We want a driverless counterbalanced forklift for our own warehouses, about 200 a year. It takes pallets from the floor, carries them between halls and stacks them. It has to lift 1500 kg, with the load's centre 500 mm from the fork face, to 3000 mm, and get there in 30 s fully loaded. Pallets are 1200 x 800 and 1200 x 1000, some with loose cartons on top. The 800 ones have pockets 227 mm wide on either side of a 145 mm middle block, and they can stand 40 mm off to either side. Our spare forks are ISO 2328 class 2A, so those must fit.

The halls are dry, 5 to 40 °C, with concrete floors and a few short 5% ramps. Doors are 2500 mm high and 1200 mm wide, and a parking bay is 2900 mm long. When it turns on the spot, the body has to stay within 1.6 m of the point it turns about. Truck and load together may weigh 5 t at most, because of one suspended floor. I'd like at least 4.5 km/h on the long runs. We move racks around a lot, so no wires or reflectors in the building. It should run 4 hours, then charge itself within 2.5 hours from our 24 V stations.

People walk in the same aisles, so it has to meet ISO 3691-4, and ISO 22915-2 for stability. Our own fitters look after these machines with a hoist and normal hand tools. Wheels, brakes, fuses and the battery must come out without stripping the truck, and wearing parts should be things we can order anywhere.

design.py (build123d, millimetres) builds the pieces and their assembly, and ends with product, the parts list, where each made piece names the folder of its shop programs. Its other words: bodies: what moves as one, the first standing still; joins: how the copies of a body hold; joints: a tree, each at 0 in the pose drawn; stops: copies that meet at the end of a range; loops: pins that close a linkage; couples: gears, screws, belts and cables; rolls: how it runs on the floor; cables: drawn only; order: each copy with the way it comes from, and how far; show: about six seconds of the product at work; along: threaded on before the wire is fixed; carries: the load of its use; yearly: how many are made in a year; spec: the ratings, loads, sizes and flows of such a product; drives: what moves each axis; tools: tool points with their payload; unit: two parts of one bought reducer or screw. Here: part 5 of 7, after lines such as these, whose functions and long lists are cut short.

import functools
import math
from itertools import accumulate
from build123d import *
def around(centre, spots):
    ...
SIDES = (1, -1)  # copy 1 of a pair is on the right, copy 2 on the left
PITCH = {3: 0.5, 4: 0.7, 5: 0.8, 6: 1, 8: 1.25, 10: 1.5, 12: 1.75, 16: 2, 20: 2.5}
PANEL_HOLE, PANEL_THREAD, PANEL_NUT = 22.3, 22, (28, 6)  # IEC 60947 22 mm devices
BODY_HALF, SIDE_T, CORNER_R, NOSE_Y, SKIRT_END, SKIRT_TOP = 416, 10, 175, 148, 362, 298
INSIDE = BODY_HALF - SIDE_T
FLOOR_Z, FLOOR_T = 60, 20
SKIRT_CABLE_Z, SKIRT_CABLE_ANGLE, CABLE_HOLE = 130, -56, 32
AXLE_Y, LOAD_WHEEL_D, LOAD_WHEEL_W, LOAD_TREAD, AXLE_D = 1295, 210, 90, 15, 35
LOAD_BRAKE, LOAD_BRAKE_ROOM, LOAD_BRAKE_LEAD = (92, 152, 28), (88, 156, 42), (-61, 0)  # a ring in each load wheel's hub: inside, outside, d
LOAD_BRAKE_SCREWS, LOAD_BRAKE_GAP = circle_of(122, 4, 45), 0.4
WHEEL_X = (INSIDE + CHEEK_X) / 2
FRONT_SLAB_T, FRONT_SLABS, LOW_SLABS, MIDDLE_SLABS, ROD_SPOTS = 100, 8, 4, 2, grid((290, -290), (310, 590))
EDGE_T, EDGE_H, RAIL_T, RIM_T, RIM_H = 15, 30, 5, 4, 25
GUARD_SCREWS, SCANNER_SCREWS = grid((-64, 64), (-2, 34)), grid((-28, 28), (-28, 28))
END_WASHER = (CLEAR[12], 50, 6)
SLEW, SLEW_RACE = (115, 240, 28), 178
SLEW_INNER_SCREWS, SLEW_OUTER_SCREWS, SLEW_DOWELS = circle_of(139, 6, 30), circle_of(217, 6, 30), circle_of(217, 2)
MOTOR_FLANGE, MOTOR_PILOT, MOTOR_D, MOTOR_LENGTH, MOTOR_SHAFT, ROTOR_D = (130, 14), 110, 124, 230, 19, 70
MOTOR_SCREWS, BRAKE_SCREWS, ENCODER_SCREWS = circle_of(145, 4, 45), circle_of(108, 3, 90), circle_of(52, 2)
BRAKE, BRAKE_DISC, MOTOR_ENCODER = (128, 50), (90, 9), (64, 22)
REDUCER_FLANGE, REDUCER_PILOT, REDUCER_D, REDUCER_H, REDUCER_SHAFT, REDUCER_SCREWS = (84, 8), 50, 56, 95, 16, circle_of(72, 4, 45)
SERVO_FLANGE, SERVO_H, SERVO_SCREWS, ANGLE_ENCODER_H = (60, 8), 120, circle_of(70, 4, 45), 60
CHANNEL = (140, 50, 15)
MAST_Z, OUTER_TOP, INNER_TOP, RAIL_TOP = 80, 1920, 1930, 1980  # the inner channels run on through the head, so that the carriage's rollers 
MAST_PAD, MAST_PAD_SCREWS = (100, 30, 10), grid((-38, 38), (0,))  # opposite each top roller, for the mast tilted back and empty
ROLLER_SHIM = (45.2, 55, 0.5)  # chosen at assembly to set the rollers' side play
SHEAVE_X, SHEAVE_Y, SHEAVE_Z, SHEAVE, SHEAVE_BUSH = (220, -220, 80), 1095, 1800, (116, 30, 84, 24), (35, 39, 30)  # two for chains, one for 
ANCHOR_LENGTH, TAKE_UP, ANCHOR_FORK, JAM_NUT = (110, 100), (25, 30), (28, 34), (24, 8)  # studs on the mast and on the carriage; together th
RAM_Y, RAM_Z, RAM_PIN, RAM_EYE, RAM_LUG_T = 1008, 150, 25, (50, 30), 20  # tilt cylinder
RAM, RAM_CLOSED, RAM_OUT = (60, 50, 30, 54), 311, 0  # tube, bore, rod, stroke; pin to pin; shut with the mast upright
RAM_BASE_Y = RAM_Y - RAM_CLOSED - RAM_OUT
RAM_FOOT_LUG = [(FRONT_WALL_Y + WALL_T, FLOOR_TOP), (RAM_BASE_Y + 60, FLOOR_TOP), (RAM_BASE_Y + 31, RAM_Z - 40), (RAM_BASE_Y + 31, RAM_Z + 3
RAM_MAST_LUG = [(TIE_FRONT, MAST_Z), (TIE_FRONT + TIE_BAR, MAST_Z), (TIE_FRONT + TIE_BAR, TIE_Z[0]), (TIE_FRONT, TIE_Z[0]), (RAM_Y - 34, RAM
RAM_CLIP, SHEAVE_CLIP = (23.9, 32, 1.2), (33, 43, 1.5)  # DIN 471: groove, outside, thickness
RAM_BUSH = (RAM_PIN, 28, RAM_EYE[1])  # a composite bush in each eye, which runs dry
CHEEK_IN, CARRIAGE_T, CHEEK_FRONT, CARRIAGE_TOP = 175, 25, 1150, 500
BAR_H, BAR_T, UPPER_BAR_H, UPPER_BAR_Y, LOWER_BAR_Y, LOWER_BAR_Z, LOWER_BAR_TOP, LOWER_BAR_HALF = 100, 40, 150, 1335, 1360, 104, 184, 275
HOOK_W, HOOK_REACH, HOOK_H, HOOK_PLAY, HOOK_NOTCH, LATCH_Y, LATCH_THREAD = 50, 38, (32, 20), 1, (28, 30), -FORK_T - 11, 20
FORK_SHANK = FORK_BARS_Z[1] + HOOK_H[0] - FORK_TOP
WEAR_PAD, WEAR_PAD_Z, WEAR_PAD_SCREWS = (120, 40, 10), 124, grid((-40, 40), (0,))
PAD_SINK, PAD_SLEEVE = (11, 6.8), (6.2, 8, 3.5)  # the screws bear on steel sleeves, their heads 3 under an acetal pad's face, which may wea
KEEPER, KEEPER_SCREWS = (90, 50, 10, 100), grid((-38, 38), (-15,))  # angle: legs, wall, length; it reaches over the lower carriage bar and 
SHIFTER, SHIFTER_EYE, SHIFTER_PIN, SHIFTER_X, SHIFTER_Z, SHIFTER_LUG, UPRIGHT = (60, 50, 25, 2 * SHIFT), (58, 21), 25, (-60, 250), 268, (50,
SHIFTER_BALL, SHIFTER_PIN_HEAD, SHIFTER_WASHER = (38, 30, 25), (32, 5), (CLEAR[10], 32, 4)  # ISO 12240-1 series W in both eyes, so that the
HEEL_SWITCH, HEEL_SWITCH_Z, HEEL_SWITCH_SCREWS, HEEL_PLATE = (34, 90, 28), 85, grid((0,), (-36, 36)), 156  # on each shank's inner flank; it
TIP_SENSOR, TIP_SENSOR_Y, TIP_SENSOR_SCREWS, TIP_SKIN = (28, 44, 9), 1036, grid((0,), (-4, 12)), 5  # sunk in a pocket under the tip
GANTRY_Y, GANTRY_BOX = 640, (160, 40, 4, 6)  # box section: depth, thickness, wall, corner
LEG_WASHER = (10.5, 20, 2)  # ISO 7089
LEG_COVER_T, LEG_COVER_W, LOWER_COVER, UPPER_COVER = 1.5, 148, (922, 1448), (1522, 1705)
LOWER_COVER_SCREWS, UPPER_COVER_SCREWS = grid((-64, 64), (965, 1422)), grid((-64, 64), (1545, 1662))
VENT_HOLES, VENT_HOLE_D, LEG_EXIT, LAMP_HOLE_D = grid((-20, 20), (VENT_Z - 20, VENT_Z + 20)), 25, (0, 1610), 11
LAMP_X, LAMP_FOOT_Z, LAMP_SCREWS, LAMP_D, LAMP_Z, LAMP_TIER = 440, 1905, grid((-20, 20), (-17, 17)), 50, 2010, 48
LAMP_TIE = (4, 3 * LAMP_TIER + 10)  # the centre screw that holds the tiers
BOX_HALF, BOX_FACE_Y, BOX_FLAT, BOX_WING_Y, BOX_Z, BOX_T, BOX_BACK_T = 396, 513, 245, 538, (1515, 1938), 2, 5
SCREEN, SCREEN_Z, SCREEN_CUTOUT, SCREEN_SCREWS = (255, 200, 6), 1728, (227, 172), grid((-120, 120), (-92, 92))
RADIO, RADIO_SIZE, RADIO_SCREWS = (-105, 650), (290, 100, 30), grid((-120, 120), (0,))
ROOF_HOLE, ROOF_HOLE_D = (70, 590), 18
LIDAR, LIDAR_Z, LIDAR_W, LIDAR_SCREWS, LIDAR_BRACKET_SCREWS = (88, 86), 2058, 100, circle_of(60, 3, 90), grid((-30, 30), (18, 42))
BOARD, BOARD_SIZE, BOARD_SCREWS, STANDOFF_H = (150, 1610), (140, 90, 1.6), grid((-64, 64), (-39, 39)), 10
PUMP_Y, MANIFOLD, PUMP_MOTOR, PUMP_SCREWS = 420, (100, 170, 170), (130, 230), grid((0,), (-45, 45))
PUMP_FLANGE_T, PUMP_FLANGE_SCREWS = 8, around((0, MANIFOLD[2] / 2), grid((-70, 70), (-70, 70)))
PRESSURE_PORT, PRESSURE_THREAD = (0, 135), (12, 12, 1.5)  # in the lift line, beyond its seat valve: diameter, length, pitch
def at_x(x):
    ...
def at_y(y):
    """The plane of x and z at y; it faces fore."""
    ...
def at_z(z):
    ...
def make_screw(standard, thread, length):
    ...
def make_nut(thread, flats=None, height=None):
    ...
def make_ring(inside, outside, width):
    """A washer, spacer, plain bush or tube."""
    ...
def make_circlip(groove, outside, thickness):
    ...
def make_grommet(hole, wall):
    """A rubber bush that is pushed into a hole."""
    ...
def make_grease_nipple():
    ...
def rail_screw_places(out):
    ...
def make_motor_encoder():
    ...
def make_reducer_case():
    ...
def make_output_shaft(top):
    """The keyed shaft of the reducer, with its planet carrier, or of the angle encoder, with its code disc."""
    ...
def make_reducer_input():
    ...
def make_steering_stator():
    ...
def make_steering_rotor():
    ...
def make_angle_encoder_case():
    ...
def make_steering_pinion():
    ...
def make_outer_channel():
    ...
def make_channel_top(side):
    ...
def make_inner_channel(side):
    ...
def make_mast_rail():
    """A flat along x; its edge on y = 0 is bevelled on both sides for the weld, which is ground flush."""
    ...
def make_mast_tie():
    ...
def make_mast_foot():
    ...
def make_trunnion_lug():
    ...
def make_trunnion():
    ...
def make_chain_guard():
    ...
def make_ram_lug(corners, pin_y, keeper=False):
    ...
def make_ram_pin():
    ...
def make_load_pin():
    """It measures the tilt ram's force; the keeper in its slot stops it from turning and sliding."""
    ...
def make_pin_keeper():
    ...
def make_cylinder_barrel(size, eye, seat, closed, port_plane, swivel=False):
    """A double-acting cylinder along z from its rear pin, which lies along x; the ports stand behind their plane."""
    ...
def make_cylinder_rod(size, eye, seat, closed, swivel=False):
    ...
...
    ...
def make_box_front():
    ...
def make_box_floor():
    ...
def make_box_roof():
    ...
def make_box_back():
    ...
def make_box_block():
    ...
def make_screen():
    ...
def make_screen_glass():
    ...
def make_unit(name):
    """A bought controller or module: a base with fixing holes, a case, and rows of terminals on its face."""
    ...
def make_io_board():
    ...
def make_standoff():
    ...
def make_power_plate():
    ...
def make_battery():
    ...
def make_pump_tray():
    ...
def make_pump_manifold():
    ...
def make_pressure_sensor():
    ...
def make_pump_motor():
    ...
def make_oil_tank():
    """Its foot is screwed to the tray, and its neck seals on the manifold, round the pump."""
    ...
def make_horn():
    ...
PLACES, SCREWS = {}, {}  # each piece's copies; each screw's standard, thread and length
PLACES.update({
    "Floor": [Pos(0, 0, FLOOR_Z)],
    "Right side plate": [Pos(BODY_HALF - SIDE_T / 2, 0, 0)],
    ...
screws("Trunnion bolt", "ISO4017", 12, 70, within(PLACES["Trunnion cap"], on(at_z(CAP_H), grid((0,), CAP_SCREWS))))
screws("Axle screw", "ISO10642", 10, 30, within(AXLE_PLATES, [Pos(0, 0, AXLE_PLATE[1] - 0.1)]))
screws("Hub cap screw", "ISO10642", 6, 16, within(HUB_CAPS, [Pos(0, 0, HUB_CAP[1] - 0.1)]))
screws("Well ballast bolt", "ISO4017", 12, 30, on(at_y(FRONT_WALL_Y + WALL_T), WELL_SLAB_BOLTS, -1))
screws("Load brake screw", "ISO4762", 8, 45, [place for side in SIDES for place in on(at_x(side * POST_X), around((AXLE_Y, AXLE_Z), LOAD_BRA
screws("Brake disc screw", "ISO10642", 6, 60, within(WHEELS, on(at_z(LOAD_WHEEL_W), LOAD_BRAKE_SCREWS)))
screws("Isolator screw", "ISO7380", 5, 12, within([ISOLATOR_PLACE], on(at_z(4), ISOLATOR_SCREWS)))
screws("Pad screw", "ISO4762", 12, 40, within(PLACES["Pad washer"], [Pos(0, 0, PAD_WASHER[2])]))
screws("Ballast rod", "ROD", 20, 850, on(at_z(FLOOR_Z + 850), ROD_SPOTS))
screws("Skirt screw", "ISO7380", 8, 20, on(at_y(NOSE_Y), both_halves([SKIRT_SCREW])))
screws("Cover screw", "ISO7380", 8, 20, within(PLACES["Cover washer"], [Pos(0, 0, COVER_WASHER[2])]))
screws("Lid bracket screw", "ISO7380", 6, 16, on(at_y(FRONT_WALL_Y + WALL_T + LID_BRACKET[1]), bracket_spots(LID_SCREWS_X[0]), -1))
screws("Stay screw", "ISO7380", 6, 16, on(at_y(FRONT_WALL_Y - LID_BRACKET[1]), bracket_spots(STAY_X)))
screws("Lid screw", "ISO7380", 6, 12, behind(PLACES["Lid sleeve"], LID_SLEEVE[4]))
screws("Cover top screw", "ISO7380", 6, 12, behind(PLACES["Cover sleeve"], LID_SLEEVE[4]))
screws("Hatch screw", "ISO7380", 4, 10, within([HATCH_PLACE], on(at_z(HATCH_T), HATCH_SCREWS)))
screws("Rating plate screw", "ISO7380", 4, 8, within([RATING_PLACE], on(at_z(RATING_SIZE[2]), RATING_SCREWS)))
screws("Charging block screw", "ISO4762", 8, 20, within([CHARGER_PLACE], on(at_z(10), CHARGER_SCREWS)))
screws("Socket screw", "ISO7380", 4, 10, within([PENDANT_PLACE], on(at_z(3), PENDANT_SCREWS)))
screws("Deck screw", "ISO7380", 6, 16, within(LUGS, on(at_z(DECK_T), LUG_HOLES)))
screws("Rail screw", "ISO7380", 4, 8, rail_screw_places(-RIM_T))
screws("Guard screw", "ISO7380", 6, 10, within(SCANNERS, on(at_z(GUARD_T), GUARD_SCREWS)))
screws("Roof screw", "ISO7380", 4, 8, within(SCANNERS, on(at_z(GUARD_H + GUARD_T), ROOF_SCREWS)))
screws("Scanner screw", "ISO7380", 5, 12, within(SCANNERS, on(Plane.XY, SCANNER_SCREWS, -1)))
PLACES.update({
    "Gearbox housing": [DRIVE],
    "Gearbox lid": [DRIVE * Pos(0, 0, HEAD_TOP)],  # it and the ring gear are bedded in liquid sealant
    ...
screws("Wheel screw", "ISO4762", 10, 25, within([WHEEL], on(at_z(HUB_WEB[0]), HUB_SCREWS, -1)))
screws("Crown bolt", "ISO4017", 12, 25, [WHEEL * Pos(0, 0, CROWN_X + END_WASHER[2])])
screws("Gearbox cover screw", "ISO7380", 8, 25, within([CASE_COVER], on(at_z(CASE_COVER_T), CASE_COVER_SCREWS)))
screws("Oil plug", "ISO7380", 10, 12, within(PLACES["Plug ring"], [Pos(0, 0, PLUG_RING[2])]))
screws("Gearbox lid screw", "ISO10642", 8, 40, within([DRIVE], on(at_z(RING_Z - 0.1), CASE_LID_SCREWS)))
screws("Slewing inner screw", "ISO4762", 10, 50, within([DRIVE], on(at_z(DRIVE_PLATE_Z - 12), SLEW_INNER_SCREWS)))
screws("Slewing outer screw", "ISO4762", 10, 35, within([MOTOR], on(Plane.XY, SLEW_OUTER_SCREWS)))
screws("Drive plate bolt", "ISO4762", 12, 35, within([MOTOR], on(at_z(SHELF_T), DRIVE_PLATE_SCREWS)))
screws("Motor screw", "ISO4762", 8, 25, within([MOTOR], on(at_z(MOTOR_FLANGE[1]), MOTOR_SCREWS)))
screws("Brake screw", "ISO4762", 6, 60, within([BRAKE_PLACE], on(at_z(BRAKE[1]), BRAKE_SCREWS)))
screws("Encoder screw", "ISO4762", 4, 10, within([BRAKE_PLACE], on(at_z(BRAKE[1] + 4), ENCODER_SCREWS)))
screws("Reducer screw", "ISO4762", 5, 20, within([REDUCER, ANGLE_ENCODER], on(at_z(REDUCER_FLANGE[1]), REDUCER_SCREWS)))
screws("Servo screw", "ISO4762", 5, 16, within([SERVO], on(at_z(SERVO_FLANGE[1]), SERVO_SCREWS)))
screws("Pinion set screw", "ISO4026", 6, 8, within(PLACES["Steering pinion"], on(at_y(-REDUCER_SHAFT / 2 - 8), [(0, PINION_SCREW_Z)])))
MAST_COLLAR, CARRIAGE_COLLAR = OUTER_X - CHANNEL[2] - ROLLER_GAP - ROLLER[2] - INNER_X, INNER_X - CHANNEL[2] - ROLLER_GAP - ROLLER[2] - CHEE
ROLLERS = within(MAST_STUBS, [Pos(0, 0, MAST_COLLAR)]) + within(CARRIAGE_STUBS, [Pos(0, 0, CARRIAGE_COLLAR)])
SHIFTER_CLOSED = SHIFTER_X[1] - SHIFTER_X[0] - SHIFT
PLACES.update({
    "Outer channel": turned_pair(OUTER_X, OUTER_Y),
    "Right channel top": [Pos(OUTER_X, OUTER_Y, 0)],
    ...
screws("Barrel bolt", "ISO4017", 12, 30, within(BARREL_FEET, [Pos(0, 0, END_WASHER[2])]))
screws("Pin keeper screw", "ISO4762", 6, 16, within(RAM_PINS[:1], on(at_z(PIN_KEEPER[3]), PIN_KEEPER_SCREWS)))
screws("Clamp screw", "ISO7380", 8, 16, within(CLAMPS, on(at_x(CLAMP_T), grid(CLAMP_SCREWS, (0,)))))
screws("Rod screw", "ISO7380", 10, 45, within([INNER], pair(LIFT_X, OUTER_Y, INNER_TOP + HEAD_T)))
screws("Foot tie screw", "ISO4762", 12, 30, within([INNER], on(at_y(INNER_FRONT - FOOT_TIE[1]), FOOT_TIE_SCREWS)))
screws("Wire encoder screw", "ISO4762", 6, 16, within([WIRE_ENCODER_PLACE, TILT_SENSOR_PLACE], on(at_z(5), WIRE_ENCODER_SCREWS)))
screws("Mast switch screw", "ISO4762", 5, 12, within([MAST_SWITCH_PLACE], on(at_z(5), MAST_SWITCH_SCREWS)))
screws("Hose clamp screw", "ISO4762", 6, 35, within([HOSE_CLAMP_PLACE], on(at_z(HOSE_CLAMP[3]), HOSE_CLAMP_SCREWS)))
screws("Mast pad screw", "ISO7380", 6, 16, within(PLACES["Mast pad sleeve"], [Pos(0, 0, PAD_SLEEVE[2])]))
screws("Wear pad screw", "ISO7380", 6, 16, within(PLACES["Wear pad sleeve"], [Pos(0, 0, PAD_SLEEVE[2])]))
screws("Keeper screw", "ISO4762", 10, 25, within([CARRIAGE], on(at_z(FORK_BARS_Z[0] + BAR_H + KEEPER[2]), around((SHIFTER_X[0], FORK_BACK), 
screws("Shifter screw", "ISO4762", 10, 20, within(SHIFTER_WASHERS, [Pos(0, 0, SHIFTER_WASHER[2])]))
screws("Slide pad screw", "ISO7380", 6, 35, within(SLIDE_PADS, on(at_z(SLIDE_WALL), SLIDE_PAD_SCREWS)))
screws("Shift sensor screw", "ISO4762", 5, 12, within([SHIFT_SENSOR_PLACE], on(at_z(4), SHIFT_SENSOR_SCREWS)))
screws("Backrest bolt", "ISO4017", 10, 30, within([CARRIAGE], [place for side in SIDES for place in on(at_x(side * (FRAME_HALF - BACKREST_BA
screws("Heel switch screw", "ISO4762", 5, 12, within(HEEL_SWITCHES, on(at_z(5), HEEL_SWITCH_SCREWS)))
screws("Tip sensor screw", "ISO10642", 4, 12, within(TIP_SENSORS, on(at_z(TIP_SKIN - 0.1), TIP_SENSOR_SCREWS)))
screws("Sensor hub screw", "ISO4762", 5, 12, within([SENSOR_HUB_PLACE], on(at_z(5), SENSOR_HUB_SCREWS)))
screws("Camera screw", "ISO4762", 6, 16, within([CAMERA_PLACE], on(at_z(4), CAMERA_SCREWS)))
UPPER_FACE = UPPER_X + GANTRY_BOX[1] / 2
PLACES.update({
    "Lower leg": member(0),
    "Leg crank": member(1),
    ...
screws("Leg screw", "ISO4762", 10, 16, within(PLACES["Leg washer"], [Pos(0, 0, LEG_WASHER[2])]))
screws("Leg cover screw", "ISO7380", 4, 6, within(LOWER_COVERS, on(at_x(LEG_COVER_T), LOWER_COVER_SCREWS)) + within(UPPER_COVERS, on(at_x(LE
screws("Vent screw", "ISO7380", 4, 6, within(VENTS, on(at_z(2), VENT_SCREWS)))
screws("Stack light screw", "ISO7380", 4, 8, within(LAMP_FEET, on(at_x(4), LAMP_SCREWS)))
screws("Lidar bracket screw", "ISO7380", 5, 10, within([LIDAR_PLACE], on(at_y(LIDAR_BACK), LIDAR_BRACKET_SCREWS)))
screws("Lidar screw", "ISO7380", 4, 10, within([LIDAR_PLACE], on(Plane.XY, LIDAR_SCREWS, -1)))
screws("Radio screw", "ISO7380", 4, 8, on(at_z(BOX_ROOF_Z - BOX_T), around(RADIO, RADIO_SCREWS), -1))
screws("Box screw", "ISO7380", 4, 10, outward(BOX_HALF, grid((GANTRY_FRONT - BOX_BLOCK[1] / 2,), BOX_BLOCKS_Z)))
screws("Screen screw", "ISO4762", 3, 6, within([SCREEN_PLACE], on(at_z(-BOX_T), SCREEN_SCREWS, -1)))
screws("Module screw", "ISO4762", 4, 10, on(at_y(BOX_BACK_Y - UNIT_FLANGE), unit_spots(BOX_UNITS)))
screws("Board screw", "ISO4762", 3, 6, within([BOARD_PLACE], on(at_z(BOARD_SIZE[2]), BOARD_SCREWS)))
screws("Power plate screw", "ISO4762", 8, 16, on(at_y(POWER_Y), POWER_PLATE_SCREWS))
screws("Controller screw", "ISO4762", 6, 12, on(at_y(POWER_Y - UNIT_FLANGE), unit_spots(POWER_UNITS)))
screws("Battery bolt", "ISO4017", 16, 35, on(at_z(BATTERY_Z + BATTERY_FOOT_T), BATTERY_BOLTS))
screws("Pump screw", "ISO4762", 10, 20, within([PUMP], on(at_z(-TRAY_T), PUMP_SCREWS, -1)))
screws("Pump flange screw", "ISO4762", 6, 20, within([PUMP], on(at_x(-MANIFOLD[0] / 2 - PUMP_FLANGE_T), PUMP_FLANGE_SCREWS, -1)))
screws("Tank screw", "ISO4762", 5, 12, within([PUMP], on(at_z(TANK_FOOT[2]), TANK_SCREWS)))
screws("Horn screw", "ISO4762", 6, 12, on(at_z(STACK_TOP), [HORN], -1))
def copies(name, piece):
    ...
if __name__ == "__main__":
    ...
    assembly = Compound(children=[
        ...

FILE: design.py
        *copies("Motor encoder", make_motor_encoder()),  # Motor encoder
        *copies("Reducer case", make_reducer_case()),  # Reducer case
        *copies("Reducer output", make_output_shaft(49.9)),  # Reducer output
        *copies("Reducer input", make_reducer_input()),  # Reducer input
        *copies("Steering stator", make_steering_stator()),  # Steering stator
        *copies("Steering rotor", make_steering_rotor()),  # Steering rotor
        *copies("Angle encoder case", make_angle_encoder_case()),  # Angle encoder case
        *copies("Angle encoder shaft", make_output_shaft(20)),  # Angle encoder shaft
        *copies("Steering pinion", make_steering_pinion()),  # Steering pinion
        *copies("Wheel screw", make_screw(*SCREWS["Wheel screw"])),  # Wheel screw
        *copies("Crown bolt", make_screw(*SCREWS["Crown bolt"])),  # Crown bolt
        *copies("Gearbox cover screw", make_screw(*SCREWS["Gearbox cover screw"])),  # Gearbox cover screw
        *copies("Oil plug", make_screw(*SCREWS["Oil plug"])),  # Oil plug
        *copies("Gearbox lid screw", make_screw(*SCREWS["Gearbox lid screw"])),  # Gearbox lid screw
        *copies("Slewing inner screw", make_screw(*SCREWS["Slewing inner screw"])),  # Slewing inner screw
        *copies("Slewing outer screw", make_screw(*SCREWS["Slewing outer screw"])),  # Slewing outer screw
        *copies("Drive plate bolt", make_screw(*SCREWS["Drive plate bolt"])),  # Drive plate bolt
        *copies("Motor screw", make_screw(*SCREWS["Motor screw"])),  # Motor screw
        *copies("Brake screw", make_screw(*SCREWS["Brake screw"])),  # Brake screw
        *copies("Encoder screw", make_screw(*SCREWS["Encoder screw"])),  # Encoder screw
        *copies("Reducer screw", make_screw(*SCREWS["Reducer screw"])),  # Reducer screw
        *copies("Servo screw", make_screw(*SCREWS["Servo screw"])),  # Servo screw
        *copies("Pinion set screw", make_screw(*SCREWS["Pinion set screw"])),  # Pinion set screw
        *copies("Outer channel", make_outer_channel()),  # Outer channel
        *copies("Right channel top", make_channel_top(1)),  # Right channel top
        *copies("Left channel top", make_channel_top(-1)),  # Left channel top
        *copies("Mast pad", make_wear_pad(MAST_PAD, MAST_PAD_SCREWS)),  # Mast pad
        *copies("Mast pad sleeve", make_ring(*PAD_SLEEVE)),  # Mast pad sleeve
        *copies("Mast foot", make_mast_foot()),  # Mast foot
        *copies("Mast tie", make_mast_tie()),  # Mast tie
        *copies("Trunnion lug", make_trunnion_lug()),  # Trunnion lug
        *copies("Trunnion", make_trunnion()),  # Trunnion
        *copies("Chain guard", make_chain_guard()),  # Chain guard
        *copies("Ram mast lug", make_ram_lug(RAM_MAST_LUG, RAM_Y)),  # Ram mast lug
        *copies("Ram foot lug", make_ram_lug(RAM_FOOT_LUG, RAM_BASE_Y, keeper=True)),  # Ram foot lug
        *copies("Ram pin", make_ram_pin()),  # Ram pin
        *copies("Load pin", make_load_pin()),  # Load pin
        *copies("Pin keeper", make_pin_keeper()),  # Pin keeper
        *copies("Ram bush", make_ring(*RAM_BUSH)),  # Ram bush
        *copies("Ram circlip", make_circlip(*RAM_CLIP)),  # Ram circlip
        *copies("Tilt barrel", make_cylinder_barrel(RAM, RAM_EYE, RAM_BUSH[1], RAM_CLOSED, Plane.XZ)),  # Tilt barrel
        *copies("Tilt rod", make_cylinder_rod(RAM, RAM_EYE, RAM_BUSH[1], RAM_CLOSED)),  # Tilt rod
        *copies("Lift barrel", make_lift_barrel()),  # Lift barrel
        *copies("Lift rod", make_lift_rod()),  # Lift rod
        *copies("Barrel washer", make_ring(*END_WASHER)),  # Barrel washer
        *copies("Cylinder clamp", make_cylinder_clamp()),  # Cylinder clamp
        *copies("Pipe union", make_pipe_union()),  # Pipe union
        *copies("Right inner channel", make_inner_channel(1)),  # Right inner channel
        *copies("Left inner channel", make_inner_channel(-1)),  # Left inner channel
        *copies("Mast rail", make_mast_rail()),  # Mast rail
        *copies("Switch vane", make_switch_vane()),  # Switch vane
        *copies("Mast head", make_mast_head()),  # Mast head
        *copies("Head band", make_head_band()),  # Head band
        *copies("Foot tie", make_foot_tie()),  # Foot tie
        *copies("Mast stub", make_roller_stub(MAST_COLLAR, CHANNEL[2])),  # Mast stub
        *copies("Carriage stub", make_roller_stub(CARRIAGE_COLLAR, CARRIAGE_T)),  # Carriage stub
        *copies("Roller shim", make_ring(*ROLLER_SHIM)),  # Roller shim
        *copies("Roller inner ring", make_roller_ring(False)),  # Roller inner ring
        *copies("Roller outer ring", make_roller_ring(True)),  # Roller outer ring
        *copies("Sheave hanger", make_sheave_hanger()),  # Sheave hanger
        *copies("Chain keeper", make_chain_keeper()),  # Chain keeper
        *copies("Sheave pin", make_sheave_pin()),  # Sheave pin
        *copies("Sheave", make_sheave()),  # Sheave
        *copies("Sheave bush", make_ring(*SHEAVE_BUSH)),  # Sheave bush
        *copies("Sheave circlip", make_circlip(*SHEAVE_CLIP)),  # Sheave circlip
        *copies("Mast chain anchor", make_chain_anchor(ANCHOR_LENGTH[0])),  # Mast chain anchor
        *copies("Carriage chain anchor", make_chain_anchor(ANCHOR_LENGTH[1])),  # Carriage chain anchor
        *copies("Anchor nut", make_nut(16)),  # Anchor nut
        *copies("Anchor jam nut", make_nut(16, *JAM_NUT)),  # Anchor jam nut
        *copies("Anchor lock nut", make_nut(16)),  # Anchor lock nut
        *copies("Wire encoder", make_wire_encoder()),  # Wire encoder
        *copies("Tilt sensor", make_tilt_sensor()),  # Tilt sensor
        *copies("Mast switch", make_mast_switch()),  # Mast switch
        *copies("Hose clamp", make_hose_clamp()),  # Hose clamp
        *copies("Shift sensor", make_shift_sensor()),  # Shift sensor
        *copies("Carriage cheek", make_carriage_cheek()),  # Carriage cheek
        *copies("Anchor arm", make_anchor_arm()),  # Anchor arm
        *copies("Upper carriage bar", make_upper_carriage_bar()),  # Upper carriage bar
        *copies("Lower carriage bar", make_lower_carriage_bar()),  # Lower carriage bar
        *copies("Hose bar", make_hose_bar()),  # Hose bar
        *copies("Wire arm", make_wire_arm()),  # Wire arm
        *copies("Shifter hook", make_shifter_hook()),  # Shifter hook
        *copies("Slide pad", make_slide_pad()),  # Slide pad
        *copies("Grease nipple", make_grease_nipple()),  # Grease nipple
        *copies("Wear pad", make_wear_pad(WEAR_PAD, WEAR_PAD_SCREWS)),  # Wear pad
        *copies("Wear pad sleeve", make_ring(*PAD_SLEEVE)),  # Wear pad sleeve
        *copies("Keeper", make_keeper()),  # Keeper
        *copies("Shifter barrel lug", make_shifter_barrel_lug()),  # Shifter barrel lug
        *copies("Frame upright", make_frame_upright()),  # Frame upright
        *copies("Frame foot", make_frame_foot()),  # Frame foot
        *copies("Shifter barrel", make_cylinder_barrel(SHIFTER, SHIFTER_EYE, SHIFTER_BALL[0], SHIFTER_CLOSED, Plane.YZ, swivel=True)),  # Shifter barrel
        *copies("Shifter rod", make_cylinder_rod(SHIFTER, SHIFTER_EYE, SHIFTER_BALL[0], SHIFTER_CLOSED, swivel=True)),  # Shifter rod
        *copies("Shifter ball", make_shifter_ball()),  # Shifter ball
        *copies("Shifter pin", make_shifter_pin()),  # Shifter pin
        *copies("Shifter washer", make_ring(*SHIFTER_WASHER)),  # Shifter washer
        *copies("Shifter end plate", make_shifter_end_plate()),  # Shifter end plate
        *copies("Top fork bar", make_top_fork_bar()),  # Top fork bar
        *copies("Low fork bar", make_low_fork_bar()),  # Low fork bar
        *copies("Fork", make_fork()),  # Fork
        *copies("Fork latch", make_fork_latch()),  # Fork latch
        *copies("Backrest hoop", make_backrest_hoop()),  # Backrest hoop
        *copies("Backrest rail", make_backrest_rail()),  # Backrest rail
        *copies("Backrest slat", make_backrest_slat()),  # Backrest slat
        *copies("Heel switch", make_heel_switch()),  # Heel switch
        *copies("Tip sensor", make_tip_sensor()),  # Tip sensor
        *copies("Sensor hub", make_sensor_hub()),  # Sensor hub
        *copies("Pallet camera", make_pallet_camera()),  # Pallet camera
        *copies("Barrel bolt", make_screw(*SCREWS["Barrel bolt"])),  # Barrel bolt
        *copies("Pin keeper screw", make_screw(*SCREWS["Pin keeper screw"])),  # Pin keeper screw
        *copies("Clamp screw", make_screw(*SCREWS["Clamp screw"])),  # Clamp screw
        *copies("Rod screw", make_screw(*SCREWS["Rod screw"])),  # Rod screw
        *copies("Foot tie screw", make_screw(*SCREWS["Foot tie screw"])),  # Foot tie screw
        *copies("Wire encoder screw", make_screw(*SCREWS["Wire encoder screw"])),  # Wire encoder screw
        *copies("Mast switch screw", make_screw(*SCREWS["Mast switch screw"])),  # Mast switch screw
        *copies("Hose clamp screw", make_screw(*SCREWS["Hose clamp screw"])),  # Hose clamp screw
        *copies("Mast pad screw", make_screw(*SCREWS["Mast pad screw"])),  # Mast pad screw
        *copies("Wear pad screw", make_screw(*SCREWS["Wear pad screw"])),  # Wear pad screw
        *copies("Keeper screw", make_screw(*SCREWS["Keeper screw"])),  # Keeper screw
        *copies("Shifter screw", make_screw(*SCREWS["Shifter screw"])),  # Shifter screw
        *copies("Slide pad screw", make_screw(*SCREWS["Slide pad screw"])),  # Slide pad screw
        *copies("Shift sensor screw", make_screw(*SCREWS["Shift sensor screw"])),  # Shift sensor screw
        *copies("Backrest bolt", make_screw(*SCREWS["Backrest bolt"])),  # Backrest bolt
        *copies("Heel switch screw", make_screw(*SCREWS["Heel switch screw"])),  # Heel switch screw
        *copies("Tip sensor screw", make_screw(*SCREWS["Tip sensor screw"])),  # Tip sensor screw
        *copies("Sensor hub screw", make_screw(*SCREWS["Sensor hub screw"])),  # Sensor hub screw
        *copies("Camera screw", make_screw(*SCREWS["Camera screw"])),  # Camera screw
        *copies("Lower leg", make_lower_leg()),  # Lower leg
        *copies("Leg crank", make_leg_crank()),  # Leg crank
        *copies("Right upper leg", make_upper_leg(1)),  # Right upper leg
        *copies("Left upper leg", make_upper_leg(-1)),  # Left upper leg
        *copies("Arch slope", make_arch_slope()),  # Arch slope
        *copies("Arch beam", make_arch_beam()),  # Arch beam
        *copies("Lower leg cover", make_leg_cover(LOWER_COVER, LOWER_COVER_SCREWS)),  # Lower leg cover
        *copies("Upper leg cover", make_leg_cover(UPPER_COVER, UPPER_COVER_SCREWS)),  # Upper leg cover
        *copies("Lidar saddle", make_lidar_saddle()),  # Lidar saddle
        *copies("Lidar bracket", make_lidar_bracket()),  # Lidar bracket
        *copies("Lidar", make_lidar()),  # Lidar
        *copies("Antenna hood", make_antenna_hood()),  # Antenna hood
        *copies("Antenna", make_antenna()),  # Antenna
        *copies("Vent", make_vent()),  # Vent
        *copies("Stack light foot", make_stack_light_foot()),  # Stack light foot
        *copies("Green lamp", make_lamp_tier()),  # Green lamp
        *copies("Amber lamp", make_lamp_tier()),  # Amber lamp
        *copies("Red lamp", make_lamp_tier()),  # Red lamp
        *copies("Stack light tie", make_screw("ISO7380", *LAMP_TIE)),  # Stack light tie
        *copies("Roof grommet", make_grommet(ROOF_HOLE_D, BOX_T)),  # Roof grommet
        *copies("Beacon", make_beacon()),  # Beacon
        *copies("Radio", make_radio()),  # Radio
        *copies("Stop button", make_button("stop")),  # Stop button
        *copies("Start button", make_button("push")),  # Start button
        *copies("Reset button", make_button("push")),  # Reset button
        *copies("Pause button", make_button("push")),  # Pause button
        *copies("Selector switch", make_button("turn")),  # Selector switch
        *copies("Panel nut", make_nut(PANEL_THREAD, *PANEL_NUT)),  # Panel nut
        *copies("Box front", make_box_front()),  # Box front
        *copies("Box floor", make_box_floor()),  # Box floor
        *copies("Box roof", make_box_roof()),  # Box roof
        *copies("Box back", make_box_back()),  # Box back
        *copies("Box block", make_box_block()),  # Box block
        *copies("Lamp grommet", make_grommet(LAMP_HOLE_D, GANTRY_BOX[2])),  # Lamp grommet
        *copies("Arch grommet", make_grommet(LAMP_HOLE_D, GANTRY_BOX[2])),  # Arch grommet
        *copies("Leg foot grommet", make_grommet(CABLE_HOLE, SIDE_T + GANTRY_BOX[2])),  # Leg foot grommet
        *copies("Leg top grommet", make_grommet(CABLE_HOLE, GANTRY_BOX[2])),  # Leg top grommet
        *copies("Leg washer", make_ring(*LEG_WASHER)),  # Leg washer
        *copies("Screen", make_screen()),  # Screen
        *copies("Screen glass", make_screen_glass()),  # Screen glass
        *copies("Navigation computer", make_unit("Navigation computer")),  # Navigation computer
        *copies("Safety controller", make_unit("Safety controller")),  # Safety controller
        *copies("Network switch", make_unit("Network switch")),  # Network switch
        *copies("Terminal rail", make_unit("Terminal rail")),  # Terminal rail
        *copies("IO board", make_io_board()),  # IO board
        *copies("Standoff", make_standoff()),  # Standoff
        *copies("Power plate", make_power_plate()),  # Power plate
        *copies("Traction controller", make_unit("Traction controller")),  # Traction controller
        *copies("Pump controller", make_unit("Pump controller")),  # Pump controller
        *copies("Steering controller", make_unit("Steering controller")),  # Steering controller
        *copies("Contactor", make_unit("Contactor")),  # Contactor
        *copies("Main fuse", make_unit("Main fuse")),  # Main fuse
        *copies("Logic converter", make_unit("Logic converter")),  # Logic converter
        *copies("Battery", make_battery()),  # Battery
        *copies("Pump tray", make_pump_tray()),  # Pump tray

        *copies("Pump manifold", make_pump_manifold()),  # Pump manifold
        *copies("Pump motor", make_pump_motor()),  # Pump motor
        *copies("Oil tank", make_oil_tank()),  # Oil tank
        *copies("Pressure sensor", make_pressure_sensor()),  # Pressure sensor
        *copies("Horn", make_horn()),  # Horn
        *copies("Leg screw", make_screw(*SCREWS["Leg screw"])),  # Leg screw
        *copies("Leg cover screw", make_screw(*SCREWS["Leg cover screw"])),  # Leg cover screw
        *copies("Vent screw", make_screw(*SCREWS["Vent screw"])),  # Vent screw
        *copies("Stack light screw", make_screw(*SCREWS["Stack light screw"])),  # Stack light screw
        *copies("Lidar bracket screw", make_screw(*SCREWS["Lidar bracket screw"])),  # Lidar bracket screw
        *copies("Lidar screw", make_screw(*SCREWS["Lidar screw"])),  # Lidar screw
        *copies("Radio screw", make_screw(*SCREWS["Radio screw"])),  # Radio screw
        *copies("Box screw", make_screw(*SCREWS["Box screw"])),  # Box screw
        *copies("Screen screw", make_screw(*SCREWS["Screen screw"])),  # Screen screw
        *copies("Module screw", make_screw(*SCREWS["Module screw"])),  # Module screw
        *copies("Board screw", make_screw(*SCREWS["Board screw"])),  # Board screw
        *copies("Power plate screw", make_screw(*SCREWS["Power plate screw"])),  # Power plate screw
        *copies("Controller screw", make_screw(*SCREWS["Controller screw"])),  # Controller screw
        *copies("Battery bolt", make_screw(*SCREWS["Battery bolt"])),  # Battery bolt
        *copies("Pump screw", make_screw(*SCREWS["Pump screw"])),  # Pump screw
        *copies("Pump flange screw", make_screw(*SCREWS["Pump flange screw"])),  # Pump flange screw
        *copies("Tank screw", make_screw(*SCREWS["Tank screw"])),  # Tank screw
        *copies("Horn screw", make_screw(*SCREWS["Horn screw"])),  # Horn screw
    ])


# ---- The product
def each(*names):
    """All copies of these pieces; a name that ends in a number is one copy."""
    return [copy for name in names for copy in ([f"{name}-{k + 1}" for k in range(len(PLACES[name]))] if name in PLACES else [name])]


def some(name, *numbers):
    return [f"{name}-{number}" for number in numbers]


def half(side, *names):
    """The first (0) or second (1) half of the copies: right and left, or mast and carriage."""
    return [copy for name in names for copy in each(name)[side * len(PLACES[name]) // 2:(side + 1) * len(PLACES[name]) // 2]]


def joined(kind, first, *others):
    """Joins each copy of the first to its share of the copies of each of the others."""
    joins = []
    for other in others:
        a, b = (each(names) if isinstance(names, str) else names for names in (first, other))
        count = max(len(a), len(b))
        joins += [[a[k * len(a) // count], b[k * len(b) // count], kind] for k in range(count)]
    return joins


def put(names, way, travel):
    return {"put": each(names) if isinstance(names, str) else names, "from": list(way), "travel": travel}


def put_sides(names, travel, inward=False):
    """Copies on both sides of the truck, each from its own side, or from the middle."""
    return [put(half(k, *([names] if isinstance(names, str) else names)), (-side if inward else side, 0, 0), travel) for k, side in enumerate(SIDES)]


def along_axis(name, travel=None, numbers=None, way=1):
    """Screws, nuts and pins come in along their own axes; those that point the same way share a step."""
    ways = {}
    for k, place in enumerate(PLACES[name]):
        if not numbers or k + 1 in numbers:
            ways.setdefault(tuple(round(v, 4) + 0 for v in Plane(place).z_dir * way), []).append(f"{name}-{k + 1}")
    return [put(names, axis, travel or SCREWS[name][2] + 2) for axis, names in ways.items()]


def put_rollers(*numbers):
    """Each roller is pressed onto its stub, after its shim."""
    return along_axis("Roller shim", 35, numbers) + [put([f"Roller {ring} ring-{k}" for ring in ("inner", "outer")], [round(v) for v in Plane(ROLLERS[k - 1]).z_dir], 35) for k in numbers]


def pin_the_shifter(k):
    return along_axis("Shifter pin", 55, [k]) + along_axis("Shifter washer", 10, [k]) + along_axis("Shifter screw", numbers=[k])


def group(name, *parts):
    return {"group": name, "steps": [step for part in parts for step in (part if isinstance(part, list) else [part])]}


def threads(plane, spots, diameter, depth, pitch=None, male=False):
    return [{"male": male, "d": diameter, "pitch": pitch or PITCH[diameter], "from": list(plane.from_local_coords(spot)), "to": list(plane.offset(-depth).from_local_coords(spot))} for spot in spots]


def made(material, finish, *names):
    return {name: {"folder": name.lower().replace(" ", "_").replace("-", "_"), "material": material, "finish": finish} for name in names}


def bought(sold_as, material, finish, grams, tapped_holes=None):
    return {"bought": sold_as, "material": material, "finish": finish, "grams": grams, **({"threads": tapped_holes} if tapped_holes else {})}


S235, S355, SHEET, C45, ALLOY = "mild steel S235", "structural steel S355", "steel DC01", "steel C45", "alloy steel 42CrMo4"
DARK, BLACK, RED = "#35373b paint", "#1d1e20 paint", "#d2202b"
STEM = threads(Plane.XY, [(0, 0)], PANEL_THREAD, 14, 1.5, True)
TRACTION_MOTOR, STEERING_MOTOR = "traction servo motor 24 V 2.5 kW, 8 N m, 3000 rpm, with thermistor", "steering servo motor 24 V 400 W, 1.27 N m, 3000 rpm, with encoder"
REDUCER_UNIT, BEVEL_SET, BRAKE_UNIT = "planetary steering reducer 35:1, size 60, with bearing nose, 45 N m rated, 64 N m peak, 4 kN radial", "spiral bevel gearbox set 8:54, module 2.5, lapped pair, splined hub", "spring-applied brake 23 N m, 24 V 30 W"
SLEW_UNIT, ANGLE_UNIT = "slewing bearing, crossed rollers, 115 x 240 x 28, sealed, static 135 kN", "multi-turn absolute safety encoder 24 V, PL d, CANopen Safety, 16 mm shaft"
LIFT_UNIT, TILT_UNIT = "hydraulic lift cylinder 45/32 x 1475, single-acting, 180 bar, with hose-burst valve", "hydraulic cylinder 50/30 x 54, 311 from pin to pin when shut, eyes bored 28 for bushes, 180 bar"
SHIFT_UNIT, ROLLER_UNIT = "side-shift hydraulic cylinder 50/25 x 100, eyes with lined spherical bearings for 25 mm pins, 180 bar", "combined mast roller bearing 45 x 109.5 x 33, static 95 kN"
SCANNER_UNIT, LAMP_UNIT, EDGE_UNIT = "safety laser scanner 24 V 6 W, 270 degrees", "LED stack light 24 V 4 W, 50 mm, three tiers, wall foot", "safety contact edge 30 x 20 on its aluminium rail, two channels"
PUMP_UNIT, SCREEN_UNIT = "hydraulic power pack 24 V 3.5 kW, 10.5 L/min at 160 bar, 10 L tank, with relief valves at 180 bar and, for the lift, 145 bar, seat and proportional valves", "touch panel 9.7 inch 24 V 12 W"
CHARGE_UNIT, LOAD_BRAKE_UNIT = "charging contact plate 24 V 200 A, two poles", "spring-applied multi-disc load wheel brake 120 N m, 24 V 40 W, 92 x 152 x 44"
BRIGHT_SCREWS = ("Cover screw", "Skirt screw", "Deck screw", "Guard screw", "Leg cover screw", "Hub cap screw")

PIECES = {
    **made(S235, DARK, "Floor", "Right side plate", "Left side plate", "Skirt", "Front bulkhead", "Rear bulkhead", "Drive wall", "Drive shelf", "Side beam", "Wheel box front", "Wheel roof", "Jack block",
           "Bumper lug", "Lid bracket", "Cover stay", "Cover bracket", "Front ballast", "Middle ballast", "Upper ballast", "Well ballast", "Battery bearer", "Hose bar", "Wire arm",
           "Pump tray", "Bumper deck", "Bumper rim", "Scanner guard", "Scanner fence", "Scanner roof", "Lower leg", "Leg crank", "Right upper leg",
           "Left upper leg", "Arch slope", "Arch beam", "Lidar saddle", "Lidar bracket", "Antenna hood", "Box back", "Box block", "Backrest hoop", "Backrest rail", "Backrest slat", "Keeper", "Head band", "Chain guard",
           "Chain keeper", "Switch vane"),
    **made(S355, DARK, "Right mast post", "Left mast post", "Wheel cheek", "Trunnion seat", "Trunnion cap", "Ram foot lug", "Outer channel", "Mast foot", "Mast tie", "Trunnion lug", "Trunnion", "Ram mast lug",
           "Right channel top", "Left channel top", "Right inner channel", "Left inner channel", "Mast rail", "Mast head", "Foot tie", "Mast stub", "Carriage stub", "Sheave hanger", "Sheave pin", "Carriage cheek", "Anchor arm", "Upper carriage bar", "Lower carriage bar",
           "Shifter barrel lug", "Shifter hook", "Frame upright", "Frame foot", "Shifter end plate"),  # the faces on which pads and rollers run are left bare
    **made(SHEET, DARK, "Lower leg cover", "Upper leg cover", "Box floor", "Box roof"),
    **made(SHEET, RED + " paint", "Box front"),
    **made("ABS", RED + " plastic", "Front cover", "Lid"),
    **made(S235, "zinc steel", "Hub cap", "Axle plate", "Cylinder clamp", "Bearing spacer", "Pin keeper"),
    **made(S235, BLACK, "Drive plate", "Gearbox lid", "Gearbox cover"),
    **made(C45, BLACK, "Load wheel hub", "Drive wheel hub"),
    **made(C45, "blackened steel", "Load axle", "Ram pin", "Shifter pin", "Sheave", "Cone spacer"),
    **made(ALLOY, "blackened steel", "Wheel shaft", "Spur wheel", "Motor pinion", "Ring gear", "Steering pinion"),
    **made("cast iron", BLACK, "Gearbox housing"),
    **made("phosphor bronze", "bronze", "Slide pad"),
    **made("acetal (POM)", "black plastic", "Anti-tip pad", "Wear pad", "Mast pad"),
    **made("aluminium 5052-H32", "aluminium", "Hatch", "Rating plate", "Power plate"),
    **made("rubber NBR", "black rubber", "Gearbox gasket"),
    **made("FR4", "green", "IO board"),
    **{name: {"bought": f"{standard} M{thread}x{length}", **({"finish": "zinc steel"} if name in BRIGHT_SCREWS else {})} for name, (standard, thread, length) in SCREWS.items()},
    "Ballast nut": {"bought": "ISO4032 M20"},
    "Anchor nut": {"bought": "ISO4032 M16"},
    "Anchor lock nut": {"bought": "ISO4032 M16"},
    "Anchor jam nut": {"bought": "ISO4035 M16"},
    "Slewing dowel": {"bought": "ISO2338 8x24"},
    "Fork": bought("forged sensor fork, ISO 2328 class 2A, 134 x 40 x 1085, 1250 kg at 500, with hooks, tip pocket and lead groove", "alloy steel", DARK, 56000,
                   threads(at_z(FORK_SHANK), [(0, LATCH_Y)], LATCH_THREAD, 20) + [hole for side in SIDES for hole in threads(fork_flank(side), HEEL_SWITCH_SCREWS, 5, 12)]),
    "Top fork bar": bought("upper carriage bar, ISO 2328 class 2, rolled profile 100 x 40, notched every 50, 994 long", S355, DARK, 28800),
    "Low fork bar": bought("lower carriage bar, ISO 2328 class 2, rolled profile 100 x 30, with fitting notch and two M10 holes, 704 long", S355, DARK, 15400,
                           threads(at_z(-BAR_H), around((-SHIFTER_X[0], 0), KEEPER_SCREWS), 10, -20)),
    "Fork latch": bought("spring-loaded fork latch pin, class 2, M20", "steel", "zinc steel", 140, threads(Plane.XY, [(0, 0)], LATCH_THREAD, 18, male=True)),
    "Pipe union": bought("compression union for 10 mm pipe, ISO 8434-1", "steel", "zinc steel", 50),
    "Grease nipple": bought("grease nipple DIN 71412 A M8 x 1.25", "steel", "zinc steel", 5, threads(Plane.XY, [(0, 0)], 8, 6, male=True)),
    "Level plug": bought("flush taper plug M10 with hexagon socket", "steel", "zinc steel", 5, threads(Plane.XY, [(0, 0)], 10, 10, male=True)),
    "Breather plug": bought("flush filler plug M12 with membrane breather", "brass", "brass", 12, threads(Plane.XY, [(0, 0)], 12, 16, male=True)),
    "Crown shim": bought("shim ring DIN 988 35 x 45 x 0.5", "steel", "steel", 2.5),
    "Load brake body": bought(LOAD_BRAKE_UNIT, "steel and copper", "zinc steel", 2400, threads(at_z(INSIDE - WHEEL_X + LOAD_WHEEL_W / 2), LOAD_BRAKE_SCREWS, 8, -18)),
    "Load brake disc": bought(LOAD_BRAKE_UNIT, "steel with linings", "black", 950, threads(at_z(LOAD_BRAKE_ROOM[2]), LOAD_BRAKE_SCREWS, 6, 13)),
    "Isolator": bought("battery isolator switch 24 V 400 A, mushroom knob, push to open, lockable", "PA6-GF30", "red plastic", 330),
    "Tilt sensor": bought("inclinometer 24 V, CANopen, 0.1 degree", "aluminium", "aluminium", 220),
    "Mast switch": bought("inductive safety sensor 24 V, PL d, two outputs, on at 3 to 10 mm from steel", "PBT-GF30", "yellow plastic", 130),
    "Pressure sensor": bought("safety pressure transmitter 24 V, PL d, 0 to 250 bar, two 4 to 20 mA outputs, M12 x 1.5", "stainless steel", "steel", 110,
                              threads(Plane.XY, [(0, 0)], *PRESSURE_THREAD, male=True)),
    "Hose clamp": bought("split clamp block for three 8 mm hoses", "PP", RED + " plastic", 38),
    "Shift sensor": bought("draw-wire position sensor 24 V, 150 mm, 4 to 20 mA", "aluminium", "aluminium", 200),
    "Leg washer": {"bought": "ISO7089 M10"},
    "Gearbox dowel": {"bought": "ISO2338 8x24"},
    "Panel nut": bought("hex lock nut M22x1.5", "PA6", "black plastic", 3, threads(Plane.XY, [(0, 0)], PANEL_THREAD, -PANEL_NUT[1], 1.5)),
    "Standoff": bought("hexagon standoff M3 x 10, male and female", "brass", "brass", 2, threads(Plane.XY, [(0, 0)], 3, 5, male=True) + threads(at_z(STANDOFF_H), [(0, 0)], 3, 7)),
    "Axle washer": bought("support washer DIN 988 35 x 45 x 2", "steel", "steel", 10),
    **dict.fromkeys(("End washer", "Barrel washer"), bought("shaft end washer 13.5 x 50 x 6", "steel", "blackened steel", 86)),
    "Cover spacer": bought("shoulder spacer for M8, 10 x 3.3 and 20 x 6.9", "aluminium", "aluminium", 5),
    **dict.fromkeys(("Lid sleeve", "Cover sleeve"), bought("flanged compression limiter for M6, 9 x 3.25, flange 16 x 1", "steel", "blackened steel", 2)),
    **dict.fromkeys(("Mast pad sleeve", "Wear pad sleeve"), bought("compression limiter for M6, 8 x 3.5", "steel", "blackened steel", 0.6)),
    "Cover washer": {"bought": "ISO7089 M8"},
    "Roller shim": bought("shim ring DIN 988 45 x 55 x 0.5", "steel", "steel", 3),
    "Bevel shim": bought("shim ring DIN 988 42 x 52 x 0.5", "steel", "steel", 3),
    "Guard shim": bought("shim ring DIN 988 6 x 12 x 1", "steel", "steel", 0.7),
    "Shifter washer": bought("shaft end washer 11 x 32 x 4", "steel", "blackened steel", 22),
    "Plug ring": bought("copper washer DIN 7603 A 10 x 16 x 1.5", "copper", "copper", 1.6),
    "Pad washer": {"bought": "ISO7089 M12"},
    "Bulkhead grommet": bought("cable grommet for a 70 mm hole", "rubber EPDM", "black rubber", 8),
    "Deck grommet": bought("cable grommet for a 12.5 mm hole", "rubber EPDM", "black rubber", 1),
    "Roof grommet": bought("cable grommet for an 18 mm hole", "rubber EPDM", "black rubber", 0.8),
    **dict.fromkeys(("Lamp grommet", "Arch grommet"), bought("cable grommet for an 11 mm hole", "rubber EPDM", "black rubber", 1)),
    **dict.fromkeys(("Skirt grommet", "Charger grommet"), bought("cable grommet for a 32 mm hole, 10 long", "rubber EPDM", "black rubber", 3.5)),
    "Leg foot grommet": bought("cable grommet for a 32 mm hole, 14 long", "rubber EPDM", "black rubber", 4.5),
    "Leg top grommet": bought("cable grommet for a 32 mm hole, 4 long", "rubber EPDM", "black rubber", 2),
    "Ram circlip": bought("shaft circlip DIN 471 25 x 1.2, groove 23.9 x 1.3", "spring steel", "blackened steel", 2) | {"flexible": True},
    "Sheave circlip": bought("shaft circlip DIN 471 35 x 1.5, groove 33 x 1.6", "spring steel", "blackened steel", 4) | {"flexible": True},
    "Sheave bush": bought("wrapped composite bush 35 x 39 x 30", "steel, bronze and PTFE", "bronze", 52),
    "Ram bush": bought("wrapped composite bush 25 x 28 x 30", "steel, bronze and PTFE", "bronze", 28),
    "Trunnion bush": bought("wrapped composite bush 50 x 55 x 30, for grease", "steel, bronze and acetal", "bronze", 94),
    "Trunnion washer": bought("composite thrust washer 52 x 78 x 2, for grease", "steel, bronze and acetal", "bronze", 40),
    "Load pin": bought("load-measuring pin 25 mm, 40 kN, PL d, two 4 to 20 mA outputs, with keeper slot and M12 plug", "stainless steel", "steel", 340),
    "Hole plug": bought("blind grommet for a 36 mm hole", "rubber EPDM", "#2c2d30 rubber", 10),
    "Load tyre": bought("cast polyurethane tyre 210 x 90, 93 Shore A, 2250 kg", "polyurethane", "#b86a3c rubber", 1000),
    "Drive tyre": bought("cast polyurethane tyre 250 x 90, 93 Shore A, 1800 kg", "polyurethane", "#c8682c rubber", 1200),
    "Load bearing outer ring": bought("ball bearing 6207-2RS, 35 x 72 x 17", "bearing steel", "steel", 190),
    "Load bearing inner ring": bought("ball bearing 6207-2RS, 35 x 72 x 17", "bearing steel", "steel", 100),
    "Input bearing outer ring": bought("ball bearing 6008-2RS, 40 x 68 x 15", "bearing steel", "steel", 125),
    "Input bearing inner ring": bought("ball bearing 6008-2RS, 40 x 68 x 15", "bearing steel", "steel", 65),
    "Wheel bearing cup": bought("taper roller bearing 30207 J2, cup and cone, 35 x 72 x 18.25", "bearing steel", "ground steel", 106),
    "Wheel bearing cone": bought("taper roller bearing 30207 J2, cup and cone, 35 x 72 x 18.25", "bearing steel", "ground steel", 214),
    "Pinion bearing cup": bought("taper roller bearing 320/28 X, cup and cone, 28 x 52 x 16", "bearing steel", "ground steel", 48),
    "Pinion bearing cone": bought("taper roller bearing 320/28 X, cup and cone, 28 x 52 x 16", "bearing steel", "ground steel", 97),
    "Bevel bearing cup": bought("taper roller bearing 30205 J2, cup and cone, 25 x 52 x 16.25", "bearing steel", "ground steel", 52),
    "Bevel bearing cone": bought("taper roller bearing 30205 J2, cup and cone, 25 x 52 x 16.25", "bearing steel", "ground steel", 100),
    "Wheel seal": bought("rotary shaft seal 50 x 72 x 8, type AS, nbr", "rubber NBR", "black rubber", 30),
    "Input seal": bought("rotary shaft seal 40 x 62 x 7, type AS, nbr", "rubber NBR", "black rubber", 22),
    "Bevel pinion": bought(BEVEL_SET, "hardened steel", "ground steel", 700),
    "Crown wheel": bought(BEVEL_SET, "hardened steel", "ground steel", 1600),
    "Slewing outer ring": bought(SLEW_UNIT, "bearing steel", "ground steel", 3970, threads(at_z(SLEW[2]), SLEW_OUTER_SCREWS, 10, SLEW[2])),
    "Slewing inner ring": bought(SLEW_UNIT, "bearing steel", "ground steel", 2830),
    "Traction stator": bought(TRACTION_MOTOR, "aluminium, steel and copper", BLACK, 11500, threads(at_z(MOTOR_LENGTH), BRAKE_SCREWS, 6, 14)),
    "Traction rotor": bought(TRACTION_MOTOR, "steel", "steel", 4500),
    "Brake body": bought(BRAKE_UNIT, "steel", "zinc steel", 3200, threads(at_z(BRAKE[1]), ENCODER_SCREWS, 4, 10)),
    "Brake disc": bought(BRAKE_UNIT, "steel hub with linings", "black", 255),
    "Motor encoder": bought("magnetic safety encoder 24 V, PL d, sin/cos and incremental outputs", "aluminium", "black plastic", 90),
    "Reducer case": bought(REDUCER_UNIT, "aluminium and steel", "aluminium", 1050, threads(at_z(REDUCER_H).rotated((0, 0, 45)), SERVO_SCREWS, 5, 12)),
    "Reducer output": bought(REDUCER_UNIT, "steel", "steel", 450),
    "Reducer input": bought(REDUCER_UNIT, "steel", "steel", 120),
    "Steering stator": bought(STEERING_MOTOR, "aluminium, steel and copper", BLACK, 1000),
    "Steering rotor": bought(STEERING_MOTOR, "steel", "steel", 400),
    "Angle encoder case": bought(ANGLE_UNIT, "aluminium", BLACK, 480),
    "Angle encoder shaft": bought(ANGLE_UNIT, "steel", "steel", 150),
    "Lift barrel": bought(LIFT_UNIT, "steel", BLACK, 13400, threads(at_z(MAST_Z - 20), [(0, 0)], 12, -24)),
    "Lift rod": bought(LIFT_UNIT, "steel, hard chromed", "chrome", 10500, threads(at_z(INNER_TOP), [(0, 0)], 10, 24)),
    "Tilt barrel": bought(TILT_UNIT, "steel", BLACK, 3000),
    "Tilt rod": bought(TILT_UNIT, "steel, hard chromed", "chrome", 2050),
    "Shifter barrel": bought(SHIFT_UNIT, "steel", BLACK, 2500),
    "Shifter rod": bought(SHIFT_UNIT, "steel, hard chromed", "chrome", 1450),
    "Shifter ball": bought(SHIFT_UNIT, "bearing steel", "ground steel", 95),
    "Roller inner ring": bought(ROLLER_UNIT, "bearing steel", "steel", 700),
    "Roller outer ring": bought(ROLLER_UNIT, "bearing steel", "steel", 1100),
    "Mast chain anchor": bought("leaf chain anchor bolt M16 x 110 for BL544", "alloy steel", "blackened steel", 300, threads(Plane.XY, [(0, 0)], 16, ANCHOR_LENGTH[0], male=True)),
    "Carriage chain anchor": bought("leaf chain anchor bolt M16 x 100 for BL544", "alloy steel", "blackened steel", 285, threads(Plane.XY, [(0, 0)], 16, ANCHOR_LENGTH[1], male=True)),
    "Wire encoder": bought("draw-wire encoder 24 V, 3 m, CANopen", "aluminium", "aluminium", 750),
    "Heel switch": bought("pallet contact switch 24 V with sprung plate and a socket for the tip sensor", "steel", "zinc steel", 450),
    "Tip sensor": bought("photoelectric fork-tip sensor 24 V 1 W", "zinc", "black plastic", 45, threads(Plane.XY, TIP_SENSOR_SCREWS, 4, TIP_SENSOR[2])),
    "Sensor hub": bought("Ethernet I/O module, PoE+ in, 24 V 15 W out, camera port, four digital inputs and one analogue input", "PBT-GF30", "yellow plastic", 220),
    "Pallet camera": bought("3D pallet camera 24 V 8 W", "aluminium", BLACK, 650),
    "Charging block": bought(CHARGE_UNIT, "PA6-GF30", "#2a2b2e plastic", 1100),
    "Charging strip": bought(CHARGE_UNIT, "copper", "nickel", 280),
    "Pendant socket": bought("circular socket 12 pins for the hand pendant, 24 V", "zinc", "nickel", 45),
    "Edge rail": bought(EDGE_UNIT, "aluminium", "aluminium", 900, [hole for place in rail_screw_places(0) for hole in threads(Plane(place), [(0, 0)], 4, RAIL_T)]),
    "Edge rubber": bought(EDGE_UNIT, "rubber EPDM", "#2b2b2d rubber", 800),
    "Scanner base": bought(SCANNER_UNIT, "aluminium", "#4a5a78 paint", 520, threads(Plane.XY, SCANNER_SCREWS, 5, -10)),
    "Scanner window": bought(SCANNER_UNIT, "PC", "black plastic", 200),
    "Scanner top": bought(SCANNER_UNIT, "aluminium", "aluminium", 80),
    "Lidar": bought("3D lidar, 16 lines, 24 V 12 W, Ethernet", "aluminium", "#2e3033 plastic", 850, threads(Plane.XY, LIDAR_SCREWS, 4, -8)),
    "Antenna": bought("5G and WLAN puck antenna, M22 stem", "ASA", "black plastic", 110, STEM),
    "Radio": bought("5G and WLAN router 24 V 10 W", "aluminium", "aluminium", 900, threads(Plane.XY, RADIO_SCREWS, 4, -10)),
    "Vent": bought("louvred filter vent 110 x 110", "ABS", "light grey plastic", 50),
    "Stack light foot": bought(LAMP_UNIT, "PC", "black plastic", 160, threads(at_z(LAMP_Z - LAMP_FOOT_Z), [(LAMP_X - UPPER_FACE, 0)], LAMP_TIE[0], 14)),
    "Stack light tie": bought(LAMP_UNIT, "steel", "blackened steel", 16, threads(at_z(20 - LAMP_TIE[1]), [(0, 0)], LAMP_TIE[0], 20, male=True)),
    "Green lamp": bought(LAMP_UNIT, "PC", "#3fd67a plastic", 40),
    "Amber lamp": bought(LAMP_UNIT, "PC", "#f0901e plastic", 40),
    "Red lamp": bought(LAMP_UNIT, "PC", "#f0302a plastic", 40),
    "Beacon": bought("LED beacon 24 V 2 W, M22 stem", "PC", "#f0302a plastic", 80, STEM),
    "Stop button": bought("compact emergency stop button 22 mm with M12 plug, 40 mm head, twist release, 2 NC", "PA6", "red plastic", 56, STEM),
    "Start button": bought("lit push button 22 mm 24 V, green, 1 NO", "PA6", "#6fd08a plastic", 35, STEM),
    "Reset button": bought("lit push button 22 mm 24 V, yellow, 1 NO", "PA6", "#e0b030 plastic", 35, STEM),
    "Pause button": bought("push button 22 mm, red, 1 NC", "PA6", "#a01820 plastic", 35, STEM),
    "Selector switch": bought("selector switch 22 mm, two positions (key, mode, brake release)", "zinc", "nickel", 55, STEM),
    "Screen": bought(SCREEN_UNIT, "PC-ABS", "#3c3e42 plastic", 800, threads(Plane.XY, SCREEN_SCREWS, 3, -4.6)),
    "Screen glass": bought(SCREEN_UNIT, "glass", "#6f9be0 plastic", 100),
    "Navigation computer": bought("fanless navigation computer 24 V 45 W, Ethernet, two CANopen master ports", "aluminium", "aluminium", 2400),
    "Safety controller": bought("safety controller 24 V 8 W, PL d, with relay outputs, a speed monitor and analogue inputs", "PC", "yellow plastic", 700),
    "Network switch": bought("Ethernet switch 24 V 35 W, 8 ports, one with PoE+", "steel", "#27456e paint", 450),
    "Terminal rail": bought("fused terminal block set on 35 mm rail, 24 V 20 A", "PA6", "grey plastic", 500),
    "Traction controller": bought("traction motor controller 24 V 350 A, CANopen, safe torque off, brake output", "aluminium", "black plastic", 2300),
    "Pump controller": bought("pump motor controller 24 V 250 A, CANopen, safe torque off, valve outputs", "aluminium", "black plastic", 2000),
    "Steering controller": bought("steering servo controller 24 V 60 A, CANopen", "aluminium", "black plastic", 900),
    "Contactor": bought("main contactor 24 V coil, 400 A, with mirror contact", "PA6-GF30", "#b08a50 plastic", 750),
    "Main fuse": bought("covered fuse block: main fuse 400 A, steering fuse 60 A, logic fuse 20 A, key fuse 10 A", "PA6-GF30", "grey plastic", 380),
    "Logic converter": bought("isolated DC converter 24 V to 24 V 300 W, with remote on", "aluminium", "aluminium", 650),
    "Battery": bought("lithium iron phosphate battery 24 V 300 Ah in a steel case, with protection board, thermistor, 500 A fuse, charge contactor and plug", "steel", "#2f4a6e paint", 200000),
    "Pump manifold": bought(PUMP_UNIT, "aluminium", "aluminium", 8500,
                            threads(Plane.XY, PUMP_SCREWS, 10, -20) + threads(at_x(-MANIFOLD[0] / 2), PUMP_FLANGE_SCREWS, 6, -14)
                            + threads(at_y(MANIFOLD[1] / 2), [PRESSURE_PORT], PRESSURE_THREAD[0], -PRESSURE_THREAD[1] - 3, PRESSURE_THREAD[2])),
    "Pump motor": bought(PUMP_UNIT, "steel and copper", BLACK, 14000),
    "Oil tank": bought(PUMP_UNIT, "HDPE", "white plastic", 8600),  # with its oil
    "Horn": bought("disc horn 24 V 30 W", "steel", "brass", 220, threads(Plane.XY, [(0, 0)], 6, -10)),
}

PIECES["Floor"]["threads"] = threads(at_z(FLOOR_T), ROD_SPOTS, 20, FLOOR_T)
SIDE_PLATES, POSTS, CHANNEL_TOPS, INNER_CHANNELS, UPPER_LEGS = (each(f"Right {name}", f"Left {name}") for name in ("side plate", "mast post", "channel top", "inner channel", "upper leg"))
JOINS = [  # all welds are MAG fillet or butt welds; their beads are left off
    *joined("weld", "Floor", "Drive wall", "Front bulkhead", "Rear bulkhead", "Ram foot lug", "Battery bearer", SIDE_PLATES, "Skirt"),
    *joined("weld", "Drive shelf", "Drive wall", "Front bulkhead"),
    *joined("weld", SIDE_PLATES, "Front bulkhead", "Rear bulkhead", "Skirt", POSTS, "Side beam"),
    *joined("weld", POSTS, "Rear bulkhead", "Trunnion seat", "Wheel box front", "Wheel roof"),
    *joined("weld", "Wheel box front", "Side beam", "Wheel cheek"),
    *joined("weld", "Wheel roof", "Wheel cheek", "Jack block"),
    *joined("weld", "Front bulkhead", "Ram foot lug"),
    *joined("weld", some("Bumper lug", 1, 2), "Skirt"),
    *joined("weld", some("Bumper lug", 3, 5, 4, 6), "Side beam"),
    *joined("weld", "Bumper deck", "Bumper rim"),
    *joined("weld", "Scanner guard", "Scanner fence"),
    *joined("glue", "Screen", "Screen glass"),
    *joined("glue", "Charging block", "Charging strip"),  # potted by their maker
    *joined("press", "Hole plug", SIDE_PLATES),
    *joined("press", "Bulkhead grommet", each("Front bulkhead", "Rear bulkhead")),
    *joined("press", "Deck grommet", "Bumper deck"),
    *joined("press", "Roof grommet", "Box roof"),
    *joined("press", UPPER_LEGS, "Lamp grommet", "Leg top grommet"),
    *joined("press", "Leg foot grommet", SIDE_PLATES),
    *joined("press", "Charger grommet", "Left side plate"),
    *joined("press", "Skirt grommet", "Skirt"),
    *joined("press", "Arch grommet", "Arch beam"),
    *joined("glue", each("Load wheel hub", "Drive wheel hub"), each("Load tyre", "Drive tyre")),  # a wheel maker casts each tyre onto its primed hub
    *joined("press", "Load wheel hub", "Load bearing outer ring"),
    *joined("glue", "Trunnion seat", "Trunnion bush"),  # retaining compound, since a split seat can't hold a press fit
    *joined("press", "Gearbox housing", "Wheel bearing cup", "Wheel seal", "Pinion bearing cup", "Gearbox dowel"),
    *joined("press", "Gearbox lid", "Bevel bearing cup"),
    *joined("press", "Slewing outer ring", "Slewing dowel"),
    *joined("press", "Wheel shaft", "Wheel bearing cone"),
